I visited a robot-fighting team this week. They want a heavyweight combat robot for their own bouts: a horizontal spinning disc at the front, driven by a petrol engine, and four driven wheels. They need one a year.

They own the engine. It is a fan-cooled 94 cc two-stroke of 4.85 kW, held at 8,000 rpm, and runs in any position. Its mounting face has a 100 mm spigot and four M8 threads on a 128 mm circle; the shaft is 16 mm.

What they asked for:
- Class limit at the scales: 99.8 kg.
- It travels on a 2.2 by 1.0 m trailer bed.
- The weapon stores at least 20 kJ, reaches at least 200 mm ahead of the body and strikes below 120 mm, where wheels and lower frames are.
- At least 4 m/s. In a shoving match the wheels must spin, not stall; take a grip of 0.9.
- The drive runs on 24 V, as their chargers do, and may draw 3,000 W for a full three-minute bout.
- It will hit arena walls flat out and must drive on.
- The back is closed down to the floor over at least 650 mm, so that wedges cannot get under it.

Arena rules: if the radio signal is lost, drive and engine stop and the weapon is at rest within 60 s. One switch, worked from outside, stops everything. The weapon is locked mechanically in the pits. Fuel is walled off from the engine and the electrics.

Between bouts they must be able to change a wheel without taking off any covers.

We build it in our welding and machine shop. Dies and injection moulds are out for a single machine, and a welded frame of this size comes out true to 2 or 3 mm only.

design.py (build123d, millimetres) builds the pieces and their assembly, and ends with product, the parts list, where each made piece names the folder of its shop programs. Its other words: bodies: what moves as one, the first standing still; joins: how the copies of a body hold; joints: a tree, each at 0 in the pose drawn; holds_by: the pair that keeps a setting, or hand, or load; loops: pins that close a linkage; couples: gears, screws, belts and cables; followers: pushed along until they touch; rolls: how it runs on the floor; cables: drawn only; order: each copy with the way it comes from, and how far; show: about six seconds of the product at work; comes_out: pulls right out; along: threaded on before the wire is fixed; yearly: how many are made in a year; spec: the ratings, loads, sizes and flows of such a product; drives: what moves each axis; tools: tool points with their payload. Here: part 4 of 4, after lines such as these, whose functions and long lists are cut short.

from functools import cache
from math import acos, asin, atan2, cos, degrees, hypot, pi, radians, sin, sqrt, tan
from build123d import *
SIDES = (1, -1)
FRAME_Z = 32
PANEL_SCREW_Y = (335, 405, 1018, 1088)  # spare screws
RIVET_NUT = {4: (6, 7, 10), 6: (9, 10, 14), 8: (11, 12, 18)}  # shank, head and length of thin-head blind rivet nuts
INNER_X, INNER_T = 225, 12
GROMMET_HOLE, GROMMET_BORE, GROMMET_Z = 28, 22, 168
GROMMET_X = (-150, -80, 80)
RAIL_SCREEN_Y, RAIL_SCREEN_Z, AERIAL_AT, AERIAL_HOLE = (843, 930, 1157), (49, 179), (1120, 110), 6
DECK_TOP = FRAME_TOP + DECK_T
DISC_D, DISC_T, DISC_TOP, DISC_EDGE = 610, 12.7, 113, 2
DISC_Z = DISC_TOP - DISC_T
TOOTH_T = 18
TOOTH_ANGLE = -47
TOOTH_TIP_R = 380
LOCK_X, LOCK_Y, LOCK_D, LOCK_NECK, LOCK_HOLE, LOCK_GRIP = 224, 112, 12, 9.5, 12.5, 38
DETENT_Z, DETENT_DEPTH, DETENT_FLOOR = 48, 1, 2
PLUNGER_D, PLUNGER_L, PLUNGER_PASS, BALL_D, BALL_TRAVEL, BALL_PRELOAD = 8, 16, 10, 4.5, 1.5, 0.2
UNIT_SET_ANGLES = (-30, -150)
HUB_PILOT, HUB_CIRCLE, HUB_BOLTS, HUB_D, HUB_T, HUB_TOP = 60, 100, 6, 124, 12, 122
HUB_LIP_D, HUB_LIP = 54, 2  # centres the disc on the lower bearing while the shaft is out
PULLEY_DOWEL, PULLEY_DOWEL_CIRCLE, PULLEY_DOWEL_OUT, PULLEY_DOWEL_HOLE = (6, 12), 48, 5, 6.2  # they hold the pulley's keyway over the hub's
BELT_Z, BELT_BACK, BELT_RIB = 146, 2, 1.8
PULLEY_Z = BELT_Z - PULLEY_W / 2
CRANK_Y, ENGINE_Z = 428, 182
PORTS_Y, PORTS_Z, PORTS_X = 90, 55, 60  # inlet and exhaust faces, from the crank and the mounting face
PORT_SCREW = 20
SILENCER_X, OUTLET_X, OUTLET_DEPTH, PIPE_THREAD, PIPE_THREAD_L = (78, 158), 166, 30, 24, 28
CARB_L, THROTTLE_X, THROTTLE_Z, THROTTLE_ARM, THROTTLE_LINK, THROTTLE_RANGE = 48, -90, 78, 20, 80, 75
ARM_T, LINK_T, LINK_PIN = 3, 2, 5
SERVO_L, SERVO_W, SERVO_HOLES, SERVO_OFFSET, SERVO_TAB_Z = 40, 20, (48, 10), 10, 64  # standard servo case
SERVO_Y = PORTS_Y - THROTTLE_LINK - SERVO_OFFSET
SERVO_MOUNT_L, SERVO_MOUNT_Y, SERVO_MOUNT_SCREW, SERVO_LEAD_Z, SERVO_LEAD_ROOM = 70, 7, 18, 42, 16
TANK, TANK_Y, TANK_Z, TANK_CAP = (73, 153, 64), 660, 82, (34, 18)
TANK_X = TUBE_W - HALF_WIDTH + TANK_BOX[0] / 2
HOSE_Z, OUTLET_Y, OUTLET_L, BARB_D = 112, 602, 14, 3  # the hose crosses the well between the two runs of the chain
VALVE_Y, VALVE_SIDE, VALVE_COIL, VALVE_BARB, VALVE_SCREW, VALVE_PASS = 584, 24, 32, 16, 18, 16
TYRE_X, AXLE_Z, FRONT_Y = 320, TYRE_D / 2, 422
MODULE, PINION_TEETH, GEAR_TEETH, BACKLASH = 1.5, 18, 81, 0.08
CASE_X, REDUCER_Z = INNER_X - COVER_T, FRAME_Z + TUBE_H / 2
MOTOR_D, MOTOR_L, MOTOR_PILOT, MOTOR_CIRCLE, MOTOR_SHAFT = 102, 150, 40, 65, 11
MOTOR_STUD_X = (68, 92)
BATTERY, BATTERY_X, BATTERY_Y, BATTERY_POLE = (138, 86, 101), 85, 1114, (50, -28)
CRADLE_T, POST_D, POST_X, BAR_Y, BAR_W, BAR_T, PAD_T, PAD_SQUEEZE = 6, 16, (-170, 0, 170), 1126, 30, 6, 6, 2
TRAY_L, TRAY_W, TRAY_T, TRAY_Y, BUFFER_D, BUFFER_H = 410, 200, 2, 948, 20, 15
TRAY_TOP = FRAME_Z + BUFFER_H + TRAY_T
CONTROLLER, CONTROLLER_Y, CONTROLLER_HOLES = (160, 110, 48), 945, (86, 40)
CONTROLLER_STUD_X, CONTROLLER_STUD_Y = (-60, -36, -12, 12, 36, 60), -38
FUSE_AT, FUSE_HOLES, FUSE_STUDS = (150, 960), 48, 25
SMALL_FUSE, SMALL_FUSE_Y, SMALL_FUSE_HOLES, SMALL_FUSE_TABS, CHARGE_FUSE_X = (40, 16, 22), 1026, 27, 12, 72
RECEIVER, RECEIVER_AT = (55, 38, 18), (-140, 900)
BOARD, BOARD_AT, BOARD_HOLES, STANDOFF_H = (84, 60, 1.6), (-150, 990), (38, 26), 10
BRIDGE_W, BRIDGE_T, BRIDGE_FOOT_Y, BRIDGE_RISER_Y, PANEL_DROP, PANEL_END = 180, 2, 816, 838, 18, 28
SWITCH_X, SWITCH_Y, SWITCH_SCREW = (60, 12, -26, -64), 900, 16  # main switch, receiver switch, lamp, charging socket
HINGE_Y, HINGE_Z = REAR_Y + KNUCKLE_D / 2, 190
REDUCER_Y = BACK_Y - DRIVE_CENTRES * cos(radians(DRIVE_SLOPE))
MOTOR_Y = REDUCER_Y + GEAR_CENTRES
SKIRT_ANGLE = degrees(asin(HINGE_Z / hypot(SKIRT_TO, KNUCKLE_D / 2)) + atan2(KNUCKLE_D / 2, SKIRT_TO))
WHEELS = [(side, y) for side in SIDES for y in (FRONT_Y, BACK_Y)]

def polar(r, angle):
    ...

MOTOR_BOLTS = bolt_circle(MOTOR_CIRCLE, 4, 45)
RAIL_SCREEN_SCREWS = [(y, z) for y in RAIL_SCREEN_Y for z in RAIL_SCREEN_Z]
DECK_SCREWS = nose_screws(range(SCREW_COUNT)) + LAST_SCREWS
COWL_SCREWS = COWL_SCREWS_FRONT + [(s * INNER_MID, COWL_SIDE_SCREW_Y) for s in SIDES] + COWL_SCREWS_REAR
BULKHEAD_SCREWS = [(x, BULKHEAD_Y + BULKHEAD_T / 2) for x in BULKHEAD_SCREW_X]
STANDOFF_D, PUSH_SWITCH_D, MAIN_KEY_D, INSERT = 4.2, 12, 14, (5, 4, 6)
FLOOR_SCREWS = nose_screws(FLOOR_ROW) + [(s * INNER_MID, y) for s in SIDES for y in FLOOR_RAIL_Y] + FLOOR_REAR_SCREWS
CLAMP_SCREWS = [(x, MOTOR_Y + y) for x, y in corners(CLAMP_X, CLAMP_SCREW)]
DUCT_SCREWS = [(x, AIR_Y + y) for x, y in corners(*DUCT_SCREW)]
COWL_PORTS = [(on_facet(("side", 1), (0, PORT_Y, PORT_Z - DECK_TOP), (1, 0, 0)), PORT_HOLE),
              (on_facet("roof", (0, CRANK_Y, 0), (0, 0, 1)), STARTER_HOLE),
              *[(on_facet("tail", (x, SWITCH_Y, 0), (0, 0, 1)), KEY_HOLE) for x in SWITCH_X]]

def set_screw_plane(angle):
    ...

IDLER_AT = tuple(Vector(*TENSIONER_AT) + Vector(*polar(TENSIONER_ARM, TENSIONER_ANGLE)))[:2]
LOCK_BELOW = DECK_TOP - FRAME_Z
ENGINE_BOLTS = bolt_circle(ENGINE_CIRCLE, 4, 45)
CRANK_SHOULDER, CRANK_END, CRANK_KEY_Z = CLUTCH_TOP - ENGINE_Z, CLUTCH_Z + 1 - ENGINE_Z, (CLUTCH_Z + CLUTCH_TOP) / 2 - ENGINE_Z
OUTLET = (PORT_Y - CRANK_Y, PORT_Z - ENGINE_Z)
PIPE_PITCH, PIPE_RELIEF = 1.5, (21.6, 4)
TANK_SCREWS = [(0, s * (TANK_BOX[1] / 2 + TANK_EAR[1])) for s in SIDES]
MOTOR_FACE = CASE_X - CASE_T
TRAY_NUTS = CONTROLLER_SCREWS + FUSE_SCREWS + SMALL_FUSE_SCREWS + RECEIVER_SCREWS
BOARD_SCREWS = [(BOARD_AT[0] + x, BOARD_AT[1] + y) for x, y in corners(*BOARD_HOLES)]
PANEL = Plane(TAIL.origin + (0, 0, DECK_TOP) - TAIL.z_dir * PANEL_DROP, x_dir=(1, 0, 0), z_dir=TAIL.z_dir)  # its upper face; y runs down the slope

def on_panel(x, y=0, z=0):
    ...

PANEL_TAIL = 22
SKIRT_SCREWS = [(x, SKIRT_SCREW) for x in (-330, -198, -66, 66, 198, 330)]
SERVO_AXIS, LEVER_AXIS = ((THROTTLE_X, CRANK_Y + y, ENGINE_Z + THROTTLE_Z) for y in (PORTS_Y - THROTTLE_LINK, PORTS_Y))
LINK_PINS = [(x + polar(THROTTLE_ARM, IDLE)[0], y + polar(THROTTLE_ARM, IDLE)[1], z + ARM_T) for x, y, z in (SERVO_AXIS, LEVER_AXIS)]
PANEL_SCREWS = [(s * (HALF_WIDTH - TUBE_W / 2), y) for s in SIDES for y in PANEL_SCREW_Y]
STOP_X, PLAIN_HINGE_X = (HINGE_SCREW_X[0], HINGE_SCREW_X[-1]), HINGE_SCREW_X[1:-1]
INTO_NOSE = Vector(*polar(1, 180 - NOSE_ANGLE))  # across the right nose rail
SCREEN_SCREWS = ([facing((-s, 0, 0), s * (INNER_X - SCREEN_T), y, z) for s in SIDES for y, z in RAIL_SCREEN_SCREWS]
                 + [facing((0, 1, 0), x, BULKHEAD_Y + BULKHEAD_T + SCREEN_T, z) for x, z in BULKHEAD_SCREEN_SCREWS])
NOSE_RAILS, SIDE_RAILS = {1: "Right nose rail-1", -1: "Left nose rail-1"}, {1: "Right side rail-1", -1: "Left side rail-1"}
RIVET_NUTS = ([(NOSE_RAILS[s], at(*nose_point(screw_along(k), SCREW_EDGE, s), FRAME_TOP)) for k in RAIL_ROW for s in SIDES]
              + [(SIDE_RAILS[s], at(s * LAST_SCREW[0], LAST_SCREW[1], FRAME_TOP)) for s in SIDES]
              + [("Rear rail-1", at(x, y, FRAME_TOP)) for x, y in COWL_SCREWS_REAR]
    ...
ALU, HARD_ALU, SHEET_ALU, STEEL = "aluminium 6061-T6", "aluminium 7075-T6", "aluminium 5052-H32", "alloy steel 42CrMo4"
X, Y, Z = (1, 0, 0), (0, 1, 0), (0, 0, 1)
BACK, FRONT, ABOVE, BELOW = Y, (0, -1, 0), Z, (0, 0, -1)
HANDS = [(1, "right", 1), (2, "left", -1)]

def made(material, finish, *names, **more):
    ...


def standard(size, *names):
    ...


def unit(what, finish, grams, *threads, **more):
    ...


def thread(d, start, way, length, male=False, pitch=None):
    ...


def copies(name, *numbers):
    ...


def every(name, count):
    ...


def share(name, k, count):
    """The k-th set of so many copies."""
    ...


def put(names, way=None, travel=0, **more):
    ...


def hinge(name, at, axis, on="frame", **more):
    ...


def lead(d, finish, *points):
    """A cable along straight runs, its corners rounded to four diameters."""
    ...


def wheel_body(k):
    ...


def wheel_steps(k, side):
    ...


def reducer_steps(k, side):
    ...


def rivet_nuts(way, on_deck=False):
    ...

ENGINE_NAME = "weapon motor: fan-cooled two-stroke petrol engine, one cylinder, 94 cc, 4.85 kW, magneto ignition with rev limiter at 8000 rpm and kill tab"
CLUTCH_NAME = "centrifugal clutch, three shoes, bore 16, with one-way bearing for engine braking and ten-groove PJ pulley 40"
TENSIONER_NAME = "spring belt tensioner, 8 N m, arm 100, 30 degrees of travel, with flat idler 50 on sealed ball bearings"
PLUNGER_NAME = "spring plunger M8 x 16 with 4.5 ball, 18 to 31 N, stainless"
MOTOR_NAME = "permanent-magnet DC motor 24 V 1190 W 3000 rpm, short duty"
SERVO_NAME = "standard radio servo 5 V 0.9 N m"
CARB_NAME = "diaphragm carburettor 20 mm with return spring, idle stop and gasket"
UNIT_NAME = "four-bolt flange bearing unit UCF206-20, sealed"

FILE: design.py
STREAMER_NAME = "warning streamer, red nylon, 76 wide, with eyelet"
HINGE_NAME = "continuous hinge, aluminium, 800 long, leaves 52 and 38, drilled to order"

# Cap screws are of grade 12.9, button screws of 10.9. All go in with threadlocker, those of silencer and tail pipe with exhaust cement.
# Those through polycarbonate, which liquid threadlocker cracks, have a dry nylon patch instead.
# The valve cover's rim and its holes for barb and lead are closed with petrol-proof sealant.
# The pads are of closed-cell nitrile foam, self-adhesive; the port ring is bedded in high-temperature silicone; the gears are packed with grease.
pieces = {
    **made(ALU, "aluminium", "Right nose rail", "Left nose rail", "Right side rail", "Left side rail", "Rear rail", "Corner gusset", "Right inner rail",
           "Left inner rail", "Guard bulkhead", "Bulkhead", "Bearing plate", "Engine bracket", "Weapon pulley", "Wheel hub", "Front spacer",
           "Rear spacer", "Reducer case", "Reducer cover", "Motor clamp", "Servo mount", "Battery post", "Battery bar", "Skirt stop",
           "Nose brace", "Upper pin guide", "Lower pin guide", "Tank box", "Tank lid", "Valve cover"),
    **made(ALU, "polished aluminium", "Port ring"),
    **made(HARD_ALU, "polished aluminium", "Disc", "Deck"),
    **made(HARD_ALU, "aluminium", "Floor", "Skirt", "Engine plate", "Wheel sprocket", "Axle", "Axle cap", "Shaft spacer", "Gear spacer", "Output spacer"),
    **made(SHEET_ALU, "aluminium", "Tray", "Heat shield", "Bridge", "Tank floor", "Receiver strap"),
    **made(STEEL, "blackened steel", "Tooth"),
    **made(STEEL, "steel", "Disc hub", "Weapon shaft", "Output shaft", "Shear bush", "Axle nut"),
    **made("wear steel 450 HB", "steel", "Skid"),
    **made("case-hardening steel 16MnCr5", "steel", "Gear", "Pinion"),
    **made("stainless steel 304", "stainless steel", "Lock pin", "Throttle link"),
    **made("stainless steel 304", "stainless steel", "Tail pipe", threads=[thread(PIPE_THREAD, (0, 0, -PIPE_THREAD_L), Z, PIPE_THREAD_L - PIPE_RELIEF[1], True, PIPE_PITCH)]),
    **made("PC", "#2a2a8e paint", "Cowl"),
    **made("PC", "clear", "Rail screen", "Bulkhead screen"),
    **made("PA12", "black plastic", "Air duct"),
    **made("acetal (POM)", "black plastic", "Battery cradle"),
    **made("foam", "black foam", "Battery pad", "Receiver pad", "Tank pad"),
    **made("FR4", "green", "Failsafe board"),
    "Engine": unit(ENGINE_NAME, "aluminium", 4200, *[thread(8, (x, y, 0), Z, 14) for x, y in ENGINE_BOLTS],
                   *[thread(d, (side * PORTS_X, PORTS_Y + s * PORT_SCREW, PORTS_Z), (-side, 0, 0), 14) for side, d in ((1, 6), (-1, 5)) for s in SIDES]),
    "Crankshaft": unit(ENGINE_NAME, "steel", 1800, thread(8, (0, 0, CRANK_END), Z, 18)),
    "Clutch hub": unit(CLUTCH_NAME, "steel", 450),
    "Clutch drum": unit(CLUTCH_NAME, "blackened steel", 420),
    "Silencer": unit("box silencer for a 94 cc two-stroke, with gasket", "blackened steel", 600, thread(PIPE_THREAD, (OUTLET_X, *OUTLET), (-1, 0, 0), OUTLET_DEPTH, pitch=PIPE_PITCH)),
    "Carburettor": unit(CARB_NAME, "aluminium", 190),
    "Throttle lever": unit(CARB_NAME, "steel", 15, thread(3, (THROTTLE_ARM, 0, ARM_T + LINK_T + 0.2), BELOW, ARM_T + LINK_T + 0.2)),
    "Air filter": unit("foam air filter with rubber neck 28 and worm-drive clip", "#b02020 foam", 50),
    "Servo": unit(SERVO_NAME, "black plastic", 50),
    "Servo horn": unit(SERVO_NAME, "aluminium", 5, thread(3, (THROTTLE_ARM, 0, ARM_T + LINK_T + 0.2), BELOW, ARM_T + LINK_T + 0.2)),
    "Fuel tank": unit("petrol tank 0.5 l with clunk filter and a roll-over valve in its vented cap", "white plastic", 120, material="HDPE"),
    "Fuel valve": unit("solenoid petrol valve 24 V 5 W, normally closed, hose barbs 3", "brass", 150),
    "Belt": unit("ribbed belt 10 PJ 1200", "black rubber", 105, material="rubber"),
    "Tensioner": unit(TENSIONER_NAME, "aluminium", 330, thread(8, (0, 0, 0), BELOW, 18)),
    "Idler": unit(TENSIONER_NAME, "steel", 130),
    "Plunger": unit(PLUNGER_NAME, "stainless steel", 4, thread(PLUNGER_D, (0, 0, 0), Z, PLUNGER_L, True)),
    "Plunger ball": unit(PLUNGER_NAME, "stainless steel", 0.4),
    "Flange housing": unit(UNIT_NAME, "#7d9a96 paint", 800, material="cast iron"),
    "Bearing insert": unit(UNIT_NAME, "steel", 290, *[thread(6, set_screw_plane(a).origin, -set_screw_plane(a).z_dir, 6) for a in UNIT_SET_ANGLES]),
    "Streamer": unit(STREAMER_NAME, "#c62f3a fabric", 23, material="fabric"),
    "Eyelet": unit(STREAMER_NAME, "brass", 2, material="brass C260"),
    "Lanyard": unit("wire rope loop 1.5 with ferrule", "stainless steel", 1),
    "Tyre": unit("tyre 4.10/3.50-4, sawtooth tread, foam-filled", "#55534e rubber", 1400, material="rubber"),
    "Rim half": unit("split rim half 4 in, pressed aluminium", "white paint", 100, material=SHEET_ALU),
    "Link chain": unit("roller chain ANSI 41, 104 links", "steel", 540),
    "Drive chain": unit("roller chain ANSI 41, 58 links", "steel", 300),
    "Small sprocket": unit("chain sprocket 41B12, bore 20 with keyway, hardened teeth", "blackened steel", 135),
    "Motor": unit(MOTOR_NAME, "black paint", 2200, *[thread(6, (x, y, 0), BELOW, 12) for x, y in MOTOR_BOLTS]),
    "Armature": unit(MOTOR_NAME, "steel", 1000),
    "Battery": unit("LiFePO4 battery 12.8 V 10 Ah, 200 A, 480 A for 10 s, with protection, balancer and thermistor", "dark grey plastic", 1600),
    "Speed controller": unit("two-channel speed controller 24 V, 80 A a channel, 160 A peak, neutral on signal loss", "#2a4f8f paint", 800),
    "Fuse holder": unit("bolt-down fuse holder with 250 A fuse 32 V", "black plastic", 90),
    "Board fuse": unit("screw-down holder with 3 A blade fuse 32 V", "black plastic", 12),
    "Charging fuse": unit("screw-down holder with 7.5 A blade fuse 32 V", "black plastic", 12),
    "Main switch": unit("main switch 48 V 250 A, worked by a hexagon key", "white plastic", 160, *[thread(4, (s * SWITCH_SCREW, 0, 0), BELOW, 9) for s in SIDES]),
    **{name: unit(what, finish, 8, thread(PUSH_SWITCH_D, (0, 0, 0), BELOW, 14, True, 0.75)) for name, what, finish in [
        ("Receiver switch", "latching push switch M12, 3 A", "black plastic"), ("Power lamp", "LED panel lamp M12, 24 V 0.4 W", "red plastic"),
        ("Charging socket", "DC charging socket 5.5 x 2.5, M12, 30 V 7 A, insulated body", "black plastic")]},
    "Switch nut": unit("panel nut M12 x 0.75", "zinc steel", 2, thread(PUSH_SWITCH_D, (0, 0, 0), Z, 3, pitch=0.75)),
    "Receiver": unit("six-channel radio receiver 5 V with failsafe and latching sockets", "black plastic", 35),
    "Tray buffer": unit("rubber-metal buffer 20 x 15, M6 threads", "black rubber", 14, thread(6, (0, 0, 0), Z, 6.5), thread(6, (0, 0, BUFFER_H), BELOW, 6.5)),
    "Grommet": unit("rubber grommet for a 28 hole in a 10 wall", "black rubber", 5, material="rubber"),
    "Fixed leaf": unit(HINGE_NAME, "aluminium", 295),
    "Moving leaf": unit(HINGE_NAME, "aluminium", 190),
    "Rivet nut": unit("blind rivet nut M6, thin head", "zinc steel", 3, thread(6, (0, 0, 0), BELOW, RIVET_NUT[6][2])),
    "Panel nut": unit("blind rivet nut M4, thin head", "zinc steel", 1, thread(4, (0, 0, 0), BELOW, RIVET_NUT[4][2])),
    "Mount nut": unit("blind rivet nut M8, thin head", "zinc steel", 6, thread(8, (0, 0, 0), BELOW, RIVET_NUT[8][2])),
    "Circlip": unit("circlip DIN 471 25 x 1.2", "blackened steel", 2, material="spring steel", flexible=True),
    "Shear pin": unit("hardened dowel pin ISO 8734 12 m6 x 35", "steel", 31),
    "Shim": unit("shim ring DIN 988 32x45x1", "steel", 6),
    "Wide washer": unit("washer ISO 7093 M8", "zinc steel", 6),
    "End washer": unit("thick washer DIN 6340 M8, hardened", "blackened steel", 11),
    "Weapon key": unit("parallel key DIN 6885 A 10x8x70", "steel", 42),
    "Crank key": unit("parallel key DIN 6885 A 5x5x40", "steel", 8),
    "Output key": unit("parallel key DIN 6885 A 6x6x16", "steel", 4),
    "Motor key": unit("parallel key DIN 6885 A 4x4x22", "steel", 3),
    **standard("BEARING 6005", "Wheel bearing inner ring", "Wheel bearing outer ring"),
    **standard("BEARING 6002", "Case bearing inner ring", "Case bearing outer ring"),
    **standard("BEARING 6004", "Cover bearing inner ring", "Cover bearing outer ring"),
    **standard("ISO7380 M3x6", "Link screw", "Board screw"), **standard("ISO7380 M4x8", "Screen screw", "Duct screw"), **standard("ISO7380 M4x10", "Panel screw"),
    **standard("ISO7380 M5x8", "Shield screw"), **standard("ISO7380 M5x12", "Bridge screw", "Skirt screw"),
    **standard("ISO7380 M5x16", "Servo mount screw"), **standard("ISO7380 M6x8", "Buffer screw"), **standard("ISO7380 M6x16", "Deck screw", "Floor screw", "Hinge screw"),
    **standard("ISO7380 M6x20", "Cowl screw", "Motor screw", "Post screw"), **standard("ISO7380 M6x30", "Sprocket screw"), **standard("ISO7380 M6x50", "Stop screw"),
    **standard("ISO7380 M8x20", "End screw", "Tensioner screw"), **standard("ISO7380 M8x25", "Mount screw"),
    **standard("ISO7380 M8x16", "Engine screw"), **standard("ISO7380 M10x25", "Lower bearing bolt"), **standard("ISO7380 M10x30", "Upper bearing bolt"),
    **standard("ISO4762 M3x10", "Servo screw"), **standard("ISO4762 M4x8", "Tray screw"), **standard("ISO4762 M4x10", "Switch screw"), **standard("ISO4762 M5x60", "Carburettor screw"),
    **standard("ISO4762 M6x20", "Skid screw", "Silencer screw"), **standard("ISO4762 M6x25", "Pinch screw"), **standard("ISO4762 M6x55", "Reducer bolt"),
    **standard("ISO4762 M8x16", "Rim screw"), **standard("ISO4762 M10x25", "Hub bolt"), **standard("ISO4762 M12x30", "Tooth bolt"),
    **standard("ISO4762 M4x40", "Valve screw"), **standard("ISO4762 M5x80", "Tank screw"), **standard("ISO4762 M12x200", "Axle screw"),
    **standard("ISO10642 M5x16", "Cover screw"), **standard("ISO4026 M4x4", "Pinion set screw"), **standard("ISO4026 M6x6", "Insert set screw"),
    **standard("ISO7040 M5", "Skirt nut"), **standard("ISO7089 M3", "Link washer"), **standard("ISO7089 M6", "Cowl washer", "Reducer washer"),
    **standard("ISO2338 4x12", "Case dowel"), **standard("ISO2338 6x12", "Pulley dowel"), **standard("INSERT M4x6", "Duct insert"),
    **standard("CLINCH M4", "Tray nut"), **standard("CLINCH M5", "Tank nut"), **standard("STANDOFF M3x10", "Standoff"),
}

WHEEL_NAMES = ["right front wheel", "right rear wheel", "left front wheel", "left rear wheel"]
INNER_RAILS = {1: "Right inner rail-1", -1: "Left inner rail-1"}

# TIG welds, made with dummies of axles, shaft and lock pin in the bores; those on the outside are dressed flush.
# The holes for deck, floor, cowl, hinge, flange units and engine plate are drilled and tapped in a jig after welding.
WELDS = ([(NOSE_RAILS[1], NOSE_RAILS[-1]), ("Upper pin guide-1", NOSE_RAILS[1]), ("Lower pin guide-1", NOSE_RAILS[1]), ("Tank box-1", SIDE_RAILS[-1]), ("Tank floor-1", "Tank box-1")]
         + [pair for k, _, s in HANDS for pair in [
             (NOSE_RAILS[s], SIDE_RAILS[s]), (SIDE_RAILS[s], "Rear rail-1"), (f"Corner gusset-{k}", SIDE_RAILS[s]), (f"Corner gusset-{k}", "Rear rail-1"),
             (INNER_RAILS[s], "Rear rail-1"), (INNER_RAILS[s], NOSE_RAILS[s]), (INNER_RAILS[s], "Guard bulkhead-1"), (INNER_RAILS[s], "Bulkhead-1"),
             (f"Nose brace-{k}", NOSE_RAILS[s]), (f"Nose brace-{k}", "Bearing plate-2"),
             *[(name, NOSE_RAILS[s]) for name in every("Bearing plate", 2)], *[(name, INNER_RAILS[s]) for name in share("Engine bracket", k, 2)]]])

# Terminals
POLE_Y, POLE_Z = BATTERY_Y + BATTERY_POLE[1], FRAME_Z + BATTERY[2] + 6
OUTER_POLE, INNER_POLE = BATTERY_X + BATTERY_POLE[0], BATTERY_X - BATTERY_POLE[0]
STUD_Y, STUD_Z = CONTROLLER_Y + CONTROLLER_STUD_Y, TRAY_TOP + CONTROLLER[2] + 8
FUSE_Z, MOTOR_STUD_Z = TRAY_TOP + 32, REDUCER_Z + MOTOR_D / 2 + 9
FUSE_IN, FUSE_OUT = [(FUSE_AT[0], FUSE_AT[1] + s * FUSE_STUDS, FUSE_Z) for s in SIDES]
RECEIVER_END, RECEIVER_Z = RECEIVER_AT[0] + RECEIVER[0] / 2 - 3, TRAY_TOP + PAD_T - PAD_SQUEEZE + RECEIVER[2] / 2
BOARD_PLUGS = {"supply": (22, 22), "kill": (-22, -21), "switch": (2, -21), "receiver": (20, -21), "valve": (-26, 25), "lamp": (-15, 25)}  # on the board
PLUG = {name: (BOARD_AT[0] + x, BOARD_AT[1] + y, TRAY_TOP - TRAY_T + STANDOFF_H + BOARD[2]) for name, (x, y) in BOARD_PLUGS.items()}
SUPPLY_PINS = [(PLUG["supply"][0] + dx, *PLUG["supply"][1:]) for dx in (-1.25, 1.25)]
SMALL_FUSE_Z = TRAY_TOP + SMALL_FUSE[2]
CHARGE_TABS = [(CHARGE_FUSE_X + s * SMALL_FUSE_TABS, SMALL_FUSE_Y, SMALL_FUSE_Z) for s in SIDES]
TANK_OUTLET_X, VALVE_IN_X, VALVE_OUT_X = TANK_X + TANK[0] / 2 + OUTLET_L, -INNER_X - VALVE_BARB, VALVE_SIDE + VALVE_BARB - INNER_X
COIL_AT, CARB_INLET = (VALVE_SIDE + 0.5 - INNER_X, VALVE_Y - VALVE_COIL + 4, HOSE_Z), (THROTTLE_X, CRANK_Y + PORTS_Y + 37, ENGINE_Z + PORTS_Z - 12)
SERVO_LEAD = (THROTTLE_X, CRANK_Y + SERVO_Y + SERVO_L / 2 + 3, ENGINE_Z + SERVO_LEAD_Z)
MAIN_D, POWER_D, SIGNAL_D, HOSE_D, RED, BLACK, BRAID = 10, 6.5, 2.5, 6, "red rubber", "black rubber", "stainless steel"
SLEEVE_D, SLEEVE = 10, "#b5502f rubber"


def over(point, z):
    return point[0], point[1], z


def up_to_panel(x, terminal=PANEL_TAIL, straight=28):
    """The last two points of a lead to a terminal so far under the bridge's panel."""
    return on_panel(x, 0, -terminal - straight), on_panel(x, 0, -terminal)


def motor_lead(stud_x, motor_x, finish):
    through_x = GROMMET_X[-1] * stud_x / abs(stud_x) + (motor_x - GROMMET_X[-1] * stud_x / abs(stud_x)) * 0.4
    return lead(POWER_D, finish, (stud_x, STUD_Y, STUD_Z), (stud_x, STUD_Y, 135), (through_x, 858, GROMMET_Z), (through_x, 800, GROMMET_Z), (motor_x, MOTOR_Y + 3, MOTOR_STUD_Z))


# Rails:
#   24 V, 124 A at full power, 232 A pushing, 320 A at the controller's limit: two batteries in series > 250 A fuse > main switch > speed controller,
#     in 25 mm2 silicone cable. A bout at full power takes 6.2 of their 10 Ah, and the rail holds 24 V under it.
#   24 V, 0.4 A: the controller's plus stud > 3 A fuse > failsafe board > fuel valve and power lamp.
#   5 V, 2 A: the failsafe board's regulator > receiver switch > receiver and servo.
#   Charging, 29.2 V, 5 A: socket > 7.5 A fuse > the battery side of the main fuse, with the main switch open and the cowl on.
# Loads and inputs:
#   Right and left motor: controller channels 1 and 2, two 8 AWG leads each; commands by one lead from the receiver.
#   Throttle servo: receiver channel 3, three-core lead.
#   Ignition: channel 4 holds the board's relay open; without signal or power it grounds the engine's kill tab through a two-core lead.
#   Fuel valve: channel 4 also holds it open, through a two-core lead of its own; without signal, power or that lead it shuts, and the engine starves.
#   Power lamp: lit while the main switch is closed, two-core lead from the board.
#   Stop: the main switch takes the supply from motors, relay and valve at once. There are no electric brakes, encoders or electric fans.
# Lugs, their rubber boots, plugs, hose clips and cable ties are not drawn, and a lead of several cores is drawn as one
cables = [
    lead(MAIN_D, BLACK, (6 - INNER_POLE, POLE_Y, POLE_Z), (INNER_POLE - 6, POLE_Y, POLE_Z)),
    lead(MAIN_D, BLACK, (-OUTER_POLE, POLE_Y - 6, POLE_Z), (-OUTER_POLE, 1030, POLE_Z), (-12, 985, 160), (-12, STUD_Y, 160), (-12, STUD_Y, STUD_Z)),
    lead(MAIN_D, RED, (OUTER_POLE, POLE_Y - 6, POLE_Z), over(FUSE_IN, POLE_Z), FUSE_IN),
    lead(MAIN_D, RED, FUSE_OUT, over(FUSE_OUT, 135), *up_to_panel(SWITCH_X[0] + 12, BRIDGE_T + 42, 40)),
    lead(MAIN_D, RED, (12, STUD_Y, STUD_Z), (12, STUD_Y, 150), *up_to_panel(SWITCH_X[0] - 12, BRIDGE_T + 42, 40)),
    lead(3, RED, (FUSE_IN[0] - 6, FUSE_IN[1], FUSE_Z - 4), (115, FUSE_IN[1], FUSE_Z - 4), over(CHARGE_TABS[0], 100), CHARGE_TABS[0]),
    lead(3, RED, CHARGE_TABS[1], over(CHARGE_TABS[1], 185), *up_to_panel(SWITCH_X[3] + 2)),
    lead(3, BLACK, (-18, STUD_Y, STUD_Z - 4), (-26, STUD_Y + 18, 112), (SWITCH_X[3] - 2, 930, 185), *up_to_panel(SWITCH_X[3] - 2)),
    *[motor_lead(s * x, s * motor_x, finish) for s in SIDES for x, motor_x, finish in zip(CONTROLLER_STUD_X[-2:], MOTOR_STUD_X, (BLACK, RED))],
    lead(3, RED, (12, STUD_Y + 6, STUD_Z - 4), (12, STUD_Y + 30, STUD_Z + 2), (SMALL_FUSE_TABS, SMALL_FUSE_Y, STUD_Z + 2), (SMALL_FUSE_TABS, SMALL_FUSE_Y, SMALL_FUSE_Z)),
    lead(2, RED, (-SMALL_FUSE_TABS, SMALL_FUSE_Y, SMALL_FUSE_Z), (-SMALL_FUSE_TABS, SMALL_FUSE_Y, 95), over(SUPPLY_PINS[0], 95), SUPPLY_PINS[0]),
    lead(2, BLACK, (-12, STUD_Y + 6, STUD_Z - 4), (-12, STUD_Y + 30, STUD_Z + 6), (-60, 1008, STUD_Z + 6), over(SUPPLY_PINS[1], STUD_Z), SUPPLY_PINS[1]),
    lead(SIGNAL_D, BLACK, PLUG["receiver"], over(PLUG["receiver"], 88), (-96, 935, 88), (-96, RECEIVER_AT[1] + 10, RECEIVER_Z + 14), (-100, RECEIVER_AT[1] + 10, RECEIVER_Z), (RECEIVER_END, RECEIVER_AT[1] + 10, RECEIVER_Z)),
    lead(SIGNAL_D, BLACK, (RECEIVER_END, RECEIVER_AT[1] + 2, RECEIVER_Z), (-92, RECEIVER_AT[1] + 2, RECEIVER_Z), (-92, CONTROLLER_Y, TRAY_TOP + 24), (-77, CONTROLLER_Y, TRAY_TOP + 24)),
    lead(SIGNAL_D, RED, PLUG["switch"], over(PLUG["switch"], 120), (-100, 950, 205), *up_to_panel(SWITCH_X[1], straight=40)),
    lead(SIGNAL_D, RED, PLUG["lamp"], over(PLUG["lamp"], 190), (-100, 960, 215), *up_to_panel(SWITCH_X[2])),
    lead(SIGNAL_D, BLACK, PLUG["valve"], over(PLUG["valve"], 165), (GROMMET_X[0], 860, GROMMET_Z + 8), (GROMMET_X[0], 630, GROMMET_Z + 8), (-170, *COIL_AT[1:]), COIL_AT),
    lead(SIGNAL_D, BLACK, (RECEIVER_END, RECEIVER_AT[1] - 8, RECEIVER_Z), (-98, RECEIVER_AT[1] - 8, RECEIVER_Z), (-98, 880, 100), (GROMMET_X[0] + 4, 860, GROMMET_Z + 3),
         (GROMMET_X[0] + 4, 610, GROMMET_Z + 3), (-140, 585, 196), (-135, SERVO_LEAD[1] + 10.5, 196), (-125, SERVO_LEAD[1] + 10.5, SERVO_LEAD[2]),
         (THROTTLE_X, SERVO_LEAD[1] + 10.5, SERVO_LEAD[2]), SERVO_LEAD),
    lead(3.5, BLACK, PLUG["kill"], over(PLUG["kill"], 150), (GROMMET_X[0] - 4, 860, GROMMET_Z + 3), (GROMMET_X[0] - 4, 670, GROMMET_Z + 3), (-150, 600, 305), (-120, 500, 305), (-90, CRANK_Y + 66, 305)),
    lead(6, BLACK, (-72, CRANK_Y + 80, 305), (-72, 670, 305), (0, 690, ENGINE_Z + PORTS_Z + 20), (0, 665, ENGINE_Z + PORTS_Z), (0, CRANK_Y + 205, ENGINE_Z + PORTS_Z)),  # plug lead
    # Steel-braided fuel hose 3 x 6: tank to valve, valve to carburettor; the second in a fire sleeve of silicone-coated glass fibre
    lead(HOSE_D, BRAID, (TANK_OUTLET_X, OUTLET_Y, HOSE_Z), (TANK_OUTLET_X + 10, OUTLET_Y, HOSE_Z), (VALVE_IN_X - 10, VALVE_Y, HOSE_Z), (VALVE_IN_X, VALVE_Y, HOSE_Z)),
    lead(SLEEVE_D, SLEEVE, (VALVE_OUT_X, VALVE_Y, HOSE_Z), (-130, VALVE_Y, HOSE_Z), (-100, 625, 160), (THROTTLE_X, 625, CARB_INLET[2]), CARB_INLET),
    lead(1.5, "white plastic", (RECEIVER_AT[0] - RECEIVER[0] / 2, RECEIVER_AT[1], RECEIVER_Z), (-205, RECEIVER_AT[1], RECEIVER_Z + 10), (-210, *AERIAL_AT), (-270, *AERIAL_AT), (-270, 1160, 185)),  # aerial
]

product = {
    "name": "Combat robot",
    "yearly": 1,
    "pieces": pieces,
    "bodies": {
        "frame": ["Rear rail-1"],
        "disc": ["Disc-1", "Disc hub-1", "Weapon shaft-1", "Weapon key-1", "Weapon pulley-1", "Shaft spacer-1", "Shim-1", *every("Tooth", 2), *every("Tooth bolt", 4),
                 *every("Shear pin", 2), *every("Shear bush", 4), *every("Pulley dowel", 2), *every("Hub bolt", HUB_BOLTS), *every("Bearing insert", 2), *every("Insert set screw", 4)],
        "clutch drum": ["Clutch drum-1"],
        "idler": ["Idler-1"],
        "crank": ["Crankshaft-1", "Crank key-1", "Clutch hub-1", "End washer-1", "End screw-1"],
        **{name: wheel_body(k) for k, name in enumerate(WHEEL_NAMES, 1)},
        **{f"{hand} output": [f"Output shaft-{k}", f"Gear-{k}", f"Gear spacer-{k}", f"Output spacer-{k}", f"Small sprocket-{k}", *copies("Output key", k, k + 2),
                              f"Case bearing inner ring-{k}", f"Cover bearing inner ring-{k}", f"End washer-{k + 1}", f"End screw-{k + 1}"] for k, hand, _ in HANDS},
        **{f"{hand} armature": [f"Armature-{k}", f"Motor key-{k}", f"Pinion-{k}", f"Pinion set screw-{k}"] for k, hand, _ in HANDS},
        "throttle": ["Servo horn-1", "Link washer-1", "Link screw-1"],
        "throttle lever": ["Throttle lever-1", "Link washer-2", "Link screw-2"],
        "throttle link": ["Throttle link-1"],
        "skirt": ["Skirt-1", "Moving leaf-1", *every("Skirt screw", len(SKIRT_SCREWS)), *every("Skirt nut", len(SKIRT_SCREWS))],
        "lock pin": ["Lock pin-1", "Lanyard-1", "Streamer-1", "Eyelet-1"],
        "plunger ball": ["Plunger ball-1"],
    },
    "joins": [
        *[[a, b, "weld"] for a, b in WELDS],
        *[[f"Rivet nut-{n}", rail, "crimp"] for n, (rail, _) in enumerate(RIVET_NUTS, 1)],
        *[[name, SIDE_RAILS[s], "crimp"] for k, _, s in HANDS for name in share("Panel nut", k, len(PANEL_SCREW_Y))],
        *[[f"Mount nut-{k}", f"Engine bracket-{k}", "crimp"] for k in range(1, 5)],
        *[[name, INNER_RAILS[s], "press"] for k, _, s in HANDS for name in share("Axle nut", k, 2)],
        *[[f"Circlip-{k}", f"Axle-{k}", "snap"] for k in range(1, 5)],
        *[[name, "Tank floor-1", "press"] for name in every("Tank nut", len(TANK_SCREWS))],
        *[[name, "Air duct-1", "press"] for name in every("Duct insert", len(DUCT_SCREWS))],
        *[[name, "Tray-1", "press"] for name in every("Tray nut", len(TRAY_NUTS)) + every("Standoff", len(BOARD_SCREWS))],
        *[[name, f"Tooth-{k}", "press"] for k in (1, 2) for name in (f"Shear pin-{k}", *share("Shear bush", k, 2))],
        *[[name, "Weapon pulley-1", "press"] for name in every("Pulley dowel", 2)],
        *[[name, f"Wheel hub-{k}", "press"] for k in range(1, 5) for name in share("Wheel bearing outer ring", k, 2)],
        *[join for k, _, _ in HANDS for join in [
            *[[f"{name}-{k}", f"Output shaft-{k}", "press"] for name in ("Case bearing inner ring", "Cover bearing inner ring", "Gear")],
            [f"Motor clamp-{k}", f"Motor-{k}", "clamp"], [f"Battery pad-{k}", "Battery bar-1", "glue"],
            *[[name, f"Reducer case-{k}", "press"] for name in share("Case dowel", k, 2)]]],
        ["Receiver pad-1", "Tray-1", "glue"], ["Tank pad-1", "Tank floor-1", "glue"], ["Port ring-1", "Cowl-1", "glue"], ["Air filter-1", "Carburettor-1", "clamp"],
        ["Lanyard-1", "Lock pin-1", "linked"], ["Lanyard-1", "Eyelet-1", "linked"],
    ],
    "joints": [
        {"name": "lock pin", "type": "slide", "on": "frame", "moves": "lock pin", "at": (LOCK_X, LOCK_Y, DECK_TOP), "axis": Z, "range": [0, LOCK_BELOW + 10], "comes_out": True,
         "holds_by": ["Plunger ball-1", "Lock pin-1"]},
        {"name": "plunger ball", "type": "slide", "on": "frame", "moves": "plunger ball", "at": (LOCK_X, LOCK_Y, DETENT_Z), "axis": INTO_NOSE,
         "range": [-BALL_PRELOAD, BALL_TRAVEL - BALL_PRELOAD]},
        hinge("disc", (0, 0, DISC_TOP), BELOW, after={"lock pin": LOCK_BELOW + 10}),
        hinge("clutch drum", (0, CRANK_Y, PULLEY_Z), BELOW),
        hinge("idler", (*IDLER_AT, BELT_Z), BELOW),
        hinge("crank", (0, CRANK_Y, ENGINE_Z), BELOW),
        *[hinge(name, (side * TYRE_X, y, AXLE_Z), X) for name, (side, y) in zip(WHEEL_NAMES, WHEELS)],
        *[hinge(f"{hand} output", (side * CASE_X, REDUCER_Y, REDUCER_Z), X) for _, hand, side in HANDS],
        *[hinge(f"{hand} armature", (side * MOTOR_FACE, MOTOR_Y, REDUCER_Z), X) for _, hand, side in HANDS],
        hinge("throttle", SERVO_AXIS, Z, range=[0, THROTTLE_RANGE]),
        hinge("throttle lever", LEVER_AXIS, Z),
        hinge("throttle link", LINK_PINS[0], Z, on="throttle"),
        hinge("skirt", (0, HINGE_Y, HINGE_Z), X, range=[0, 135], holds_by="hand"),
    ],
    "followers": [{"joint": "plunger ball", "between": ["Plunger ball-1", "Lock pin-1"], "toward": -1}],
    "loops": [{"between": ["throttle link", "throttle lever"], "at": LINK_PINS[1], "axis": Z}],
    "couples": [
        {"follows": "clutch drum", "drive": "disc", "between": ["Clutch drum-1", "Weapon pulley-1"], "belt": "Belt-1"},
        {"follows": "idler", "drive": "disc", "between": ["Idler-1", "Weapon pulley-1"], "belt": "Belt-1", "crossed": True},
        {"follows": "crank", "drive": "clutch drum", "ratio": 1, "between": ["Clutch hub-1", "Clutch drum-1"], "friction": True},
        *[couple for k, hand, _ in HANDS for couple in [
            {"follows": f"{hand} front wheel", "drive": f"{hand} rear wheel", "between": copies("Wheel sprocket", 2 * k - 1, 2 * k), "belt": f"Link chain-{k}"},
            {"follows": f"{hand} output", "drive": f"{hand} rear wheel", "between": [f"Small sprocket-{k}", f"Wheel sprocket-{k + 4}"], "belt": f"Drive chain-{k}"},
            {"follows": f"{hand} armature", "drive": f"{hand} output", "ratio": -GEAR_TEETH / PINION_TEETH, "between": [f"Pinion-{k}", f"Gear-{k}"]}]],
    ],
    # Disc: 5.8 N m x 4 less belt loss; the rev limiter holds it to 2000 rpm, 23 kJ. Through the one-way bearing the dead engine brakes it with 4 N m: 35 s to rest.
    # Wheels, both of a side together: 3.8 N m (9.5 at the controller's limit) x 9 less losses, 333 rpm or 4.6 m/s.
    "drives": [
        {"joint": "disc", "by": ["Engine-1", "Crankshaft-1"], "rated": 22, "peak": 23, "speed": 12000},
        *[{"joint": f"{hand} rear wheel", "by": [f"Motor-{k}", f"Armature-{k}"], "rated": 31, "peak": 77, "speed": 2000} for k, hand, _ in HANDS],
        {"joint": "throttle", "by": ["Servo-1", "Servo horn-1"], "rated": 0.3, "peak": 0.9, "speed": 300},
    ],
    "tools": [{"on": "Tooth-1", "at": (*polar(TOOTH_TIP_R, TOOTH_ANGLE), DISC_Z - TOOTH_T / 2), "payload_kg": 0}],
    "rolls": {"along": FRONT, "wheels": [[name, f"Tyre-{k}"] for k, name in enumerate(WHEEL_NAMES, 1)]},
    "cables": cables,
    "order": [
        # Frame, in a jig
        put("Rear rail-1"), *[put(SIDE_RAILS[s], FRONT, 60) for s in SIDES], put(every("Corner gusset", 2), ABOVE, 170),
        put(list(INNER_RAILS.values()), ABOVE, 170), put(["Guard bulkhead-1", "Bulkhead-1"], ABOVE, 170), put(every("Engine bracket", 4), ABOVE, 60),
        {"group": "tank box", "steps": [put("Tank floor-1"), put(every("Tank nut", len(TANK_SCREWS)), BELOW, 10), put("Tank box-1", ABOVE, 10)]},
        put("@tank box", ABOVE, 130), *[put(NOSE_RAILS[s], ABOVE, 170) for s in SIDES], *[put(name, ABOVE, 70) for name in every("Nose brace", 2)],
        put("Lower pin guide-1", path=[[0, 0, 35], INTO_NOSE * -60]), put("Upper pin guide-1", path=[[0, 0, -35], INTO_NOSE * -60]),
        put("Bearing plate-1", BELOW, 20), put("Bearing plate-2", ABOVE, 20),
        *[put(rivet_nuts(way), way, 20) for way in (ABOVE, BELOW, BACK)], *[put(every(name, len(PANEL_SCREWS)), ABOVE, 15) for name in ("Panel nut", "Panel screw")],
        put(every("Mount nut", 4), ABOVE, 40), *[put(share("Axle nut", k, 2), (-s, 0, 0), 25) for k, _, s in HANDS],
        put(["Plunger-1", "Plunger ball-1"], INTO_NOSE, 25), put(every("Grommet", len(GROMMET_X)), BACK, 20),
        put("Bulkhead screen-1", BACK, 20), put(copies("Screen screw", range(2 * len(RAIL_SCREEN_SCREWS) + 1, len(SCREEN_SCREWS) + 1)), BACK, 15),
        *[put(names, (-s, 0, 0), 20) for k, _, s in HANDS for names in (f"Rail screen-{k}", share("Screen screw", k, len(RAIL_SCREEN_SCREWS)))],
        put(["Flange housing-1", "Bearing insert-1"], path=[[0, 200, 0], [0, 0, 160]]), put(every("Lower bearing bolt", 4), path=[[0, 0, 50], [0, -260, 0]]),
        put("Floor-1", BELOW, 20), put(every("Floor screw", len(FLOOR_SCREWS)), BELOW, 20), put("Skid-1", BELOW, 10), put("Skid screw-1", BELOW, 35),
        # Reducers, fuel valve and air duct
        *[step for k, _, side in HANDS for step in reducer_steps(k, side)],
        put(copies("Floor screw", range(len(FLOOR_SCREWS) + 1, len(FLOOR_SCREWS + CLAMP_SCREWS) + 1)), BELOW, 20), put(every("Pinch screw", 2), ABOVE, 70),
        put("Fuel valve-1", path=[[75, 0, 0], [0, 0, 170]]), put("Valve cover-1", path=[[75, 0, 0], [0, 0, 170]]), put(every("Valve screw", 2), path=[[75, 0, 0], [0, 0, 170]]),
        {"group": "air duct", "steps": [put("Air duct-1"), put(every("Duct insert", len(DUCT_SCREWS)), BELOW, 10)]},
        put("@air duct", ABOVE, 170), put(every("Duct screw", len(DUCT_SCREWS)), BELOW, 15),
        # Batteries and electronics
        put("Battery cradle-1", ABOVE, 170), put(every("Battery post", 3), ABOVE, 170), put(share("Post screw", 1, 3), BELOW, 25), put(every("Battery", 2), ABOVE, 170),
        {"group": "battery bar", "steps": [put("Battery bar-1"), put(every("Battery pad", 2), BELOW, 10)]},
        put("@battery bar", ABOVE, 70), put(share("Post screw", 2, 3), ABOVE, 60),
        put(every("Tray buffer", 4), ABOVE, 170), put(share("Buffer screw", 1, 4), BELOW, 15),
        {"group": "tray", "steps": [
            put("Tray-1"), put(every("Tray nut", len(TRAY_NUTS)) + every("Standoff", 4), BELOW, 15),
            put(["Speed controller-1", "Fuse holder-1", "Board fuse-1", "Charging fuse-1", "Receiver pad-1", "Failsafe board-1"], ABOVE, 20),
            put("Receiver-1", ABOVE, 60), put("Receiver strap-1", ABOVE, 60),
            put(every("Tray screw", len(TRAY_NUTS)) + every("Board screw", 4), ABOVE, 70)]},
        put("@tray", ABOVE, 160), put(share("Buffer screw", 2, 4), ABOVE, 160),
        # Engine
        {"group": "servo", "steps": [put("Servo mount-1"), put(["Servo-1", "Servo horn-1"], (-1, 0, 0), 30), put(every("Servo screw", 4), ABOVE, 30)]},

        {"group": "engine", "steps": [
            put("Engine plate-1"), put(["Engine-1", "Crankshaft-1"], ABOVE, 80), put(every("Engine screw", 4), BELOW, 80), put("Crank key-1", X, 10),
            put(["Clutch hub-1", "Clutch drum-1"], BELOW, 65), put("End washer-1", BELOW, 10), put("End screw-1", BELOW, 25),
            put(["Tensioner-1", "Idler-1"], BELOW, 20), put("Tensioner screw-1", ABOVE, 25),
            put("Silencer-1", X, 150), put(every("Silencer screw", 2), X, 150), put("Heat shield-1", ABOVE, 110), put(every("Shield screw", 2), ABOVE, 110),
            put(["Carburettor-1", "Throttle lever-1"], (-1, 0, 0), 150), put(every("Carburettor screw", 2), (-1, 0, 0), 160), put("Air filter-1", (-1, 0, 0), 90),
            put("@servo", (-1, 0, 0), 130), put(every("Servo mount screw", 2), BELOW, 80),
            put("Throttle link-1", path=[[0, 0, 10], [-120, 0, 0]]), put(every("Link washer", 2), ABOVE, 150), put(every("Link screw", 2), ABOVE, 150)]},
        put("@engine", ABOVE, 170), put(every("Wide washer", 4), ABOVE, 230), put(every("Mount screw", 4), ABOVE, 250),
        # Disc, pulley and shaft: the hub's lip drops over the lower bearing, the pulley's dowels into the hub
        {"group": "disc", "steps": [
            put("Disc-1"), put("Disc hub-1", BELOW, 30), put(every("Hub bolt", HUB_BOLTS), ABOVE, 30),
            *[step for k in (1, 2) for step in (
                {"group": f"tooth {k}", "steps": [put(f"Tooth-{k}"), put(share("Shear bush", k, 2), ABOVE, 25)]}, put(f"@tooth {k}", BELOW, 15))],
            put(every("Shear pin", 2), ABOVE, 40), put(every("Tooth bolt", 4), ABOVE, 35)]},
        put("@disc", path=[[0, 0, HUB_LIP + 0.5], [0, -500, 0]]),
        {"group": "pulley", "steps": [put("Weapon pulley-1"), put(every("Pulley dowel", 2), BELOW, 15)]},
        put("@pulley", path=[[0, 0, PULLEY_DOWEL_OUT + 1], [0, 170, 0], [0, 0, 90]]),
        put("Belt-1", in_place="wound"),
        {"group": "shaft", "steps": [put("Weapon shaft-1"), put("Weapon key-1", X, 15)]},
        put("@shaft", ABOVE, 150), put("Shaft spacer-1", ABOVE, 90), put("Shim-1", ABOVE, 60),
        *[put(f"Insert set screw-{n}", (*polar(1, a), 0), 15) for n, a in enumerate(UNIT_SET_ANGLES, 1)],
        # Deck and what stands on it
        {"group": "deck", "steps": [put("Deck-1"), put(rivet_nuts(ABOVE, True), ABOVE, 30)]},
        put("@deck", ABOVE, 260), put(every("Deck screw", len(DECK_SCREWS)), ABOVE, 20), put("Tail pipe-1", path=[[38, 0, 0], [0, 0, 170]]),
        {"group": "bridge", "steps": [
            put("Bridge-1"), put(["Receiver switch-1", "Power lamp-1", "Charging socket-1"], PANEL.z_dir, 30),
            put(every("Switch nut", 3) + ["Main switch-1"], -PANEL.z_dir, 25), put(every("Switch screw", 2), PANEL.z_dir, 20)]},
        put("@bridge", ABOVE, 100), put(every("Bridge screw", len(BULKHEAD_SCREWS)), ABOVE, 130),
        put(["Flange housing-2", "Bearing insert-2"], ABOVE, 60), put(every("Upper bearing bolt", 4), ABOVE, 50),
        *[put(f"Insert set screw-{n}", (*polar(1, a), 0), 15) for n, a in enumerate(UNIT_SET_ANGLES, 3)],
        {"group": "cowl", "steps": [put("Cowl-1"), put("Port ring-1", COWL_PORTS[0][0].z_dir, 10)]},
        put("@cowl", path=[[0, 0, 1], [22, 0, 0], [0, 0, 215]]), put(every("Cowl washer", len(COWL_SCREWS)), ABOVE, 10), put(every("Cowl screw", len(COWL_SCREWS)), ABOVE, 25),
        # Wheels and tank go in, and come out, with deck, floor and cowl in place
        *[step for k, (side, _) in enumerate(WHEELS, 1) for step in wheel_steps(k, side)],
        put(every("Link chain", 2) + every("Drive chain", 2), in_place="opened"),
        *[put(name, ABOVE, 130) for name in ("Tank pad-1", "Fuel tank-1", "Tank lid-1", every("Tank screw", len(TANK_SCREWS)))],
        # Skirt and lock pin
        put(["Fixed leaf-1", "Moving leaf-1"], BACK, 20), put(every("Hinge screw", len(PLAIN_HINGE_X)) + every("Skirt stop", 2), BACK, 50), put(every("Stop screw", 2), BACK, 55),
        put("Skirt-1", (0, *polar(1, 90 - SKIRT_ANGLE)), 20), put(every("Skirt screw", len(SKIRT_SCREWS)), (0, *polar(1, 90 - SKIRT_ANGLE)), 20),
        put(every("Skirt nut", len(SKIRT_SCREWS)), (0, *polar(1, 270 - SKIRT_ANGLE)), 9),
        put("Lock pin-1", ABOVE, LOCK_BELOW + 5),
        put(["Streamer-1", "Eyelet-1"], ABOVE, 100), put("Lanyard-1", in_place="threaded"),
    ],
    "show": [
        {"move": {"lock pin": LOCK_BELOW + 10}, "seconds": 1},
        {"move": {"throttle": THROTTLE_RANGE, "disc": 360}, "seconds": 1},
        {"move": {"disc": 1800, "roll": 600}, "seconds": 2, "steady": True},
        {"move": {"disc": 2880, "roll": 0, "skirt": 20}, "seconds": 1.5, "steady": True},
        {"move": {"throttle": 0, "disc": 3240, "skirt": 0}, "seconds": 1},
    ],
    "spec": {"grams": 99200, "volts": 24, "watts": 3000, "run_hours": 0.05, "hot": {"Silencer-1": 250, "Tail pipe-1": 200},
             "loads": [{"joint": "disc", "newton_metres": 23}, *[{"joint": f"{hand} rear wheel", "newton_metres": 77} for _, hand, _ in HANDS]]},
}
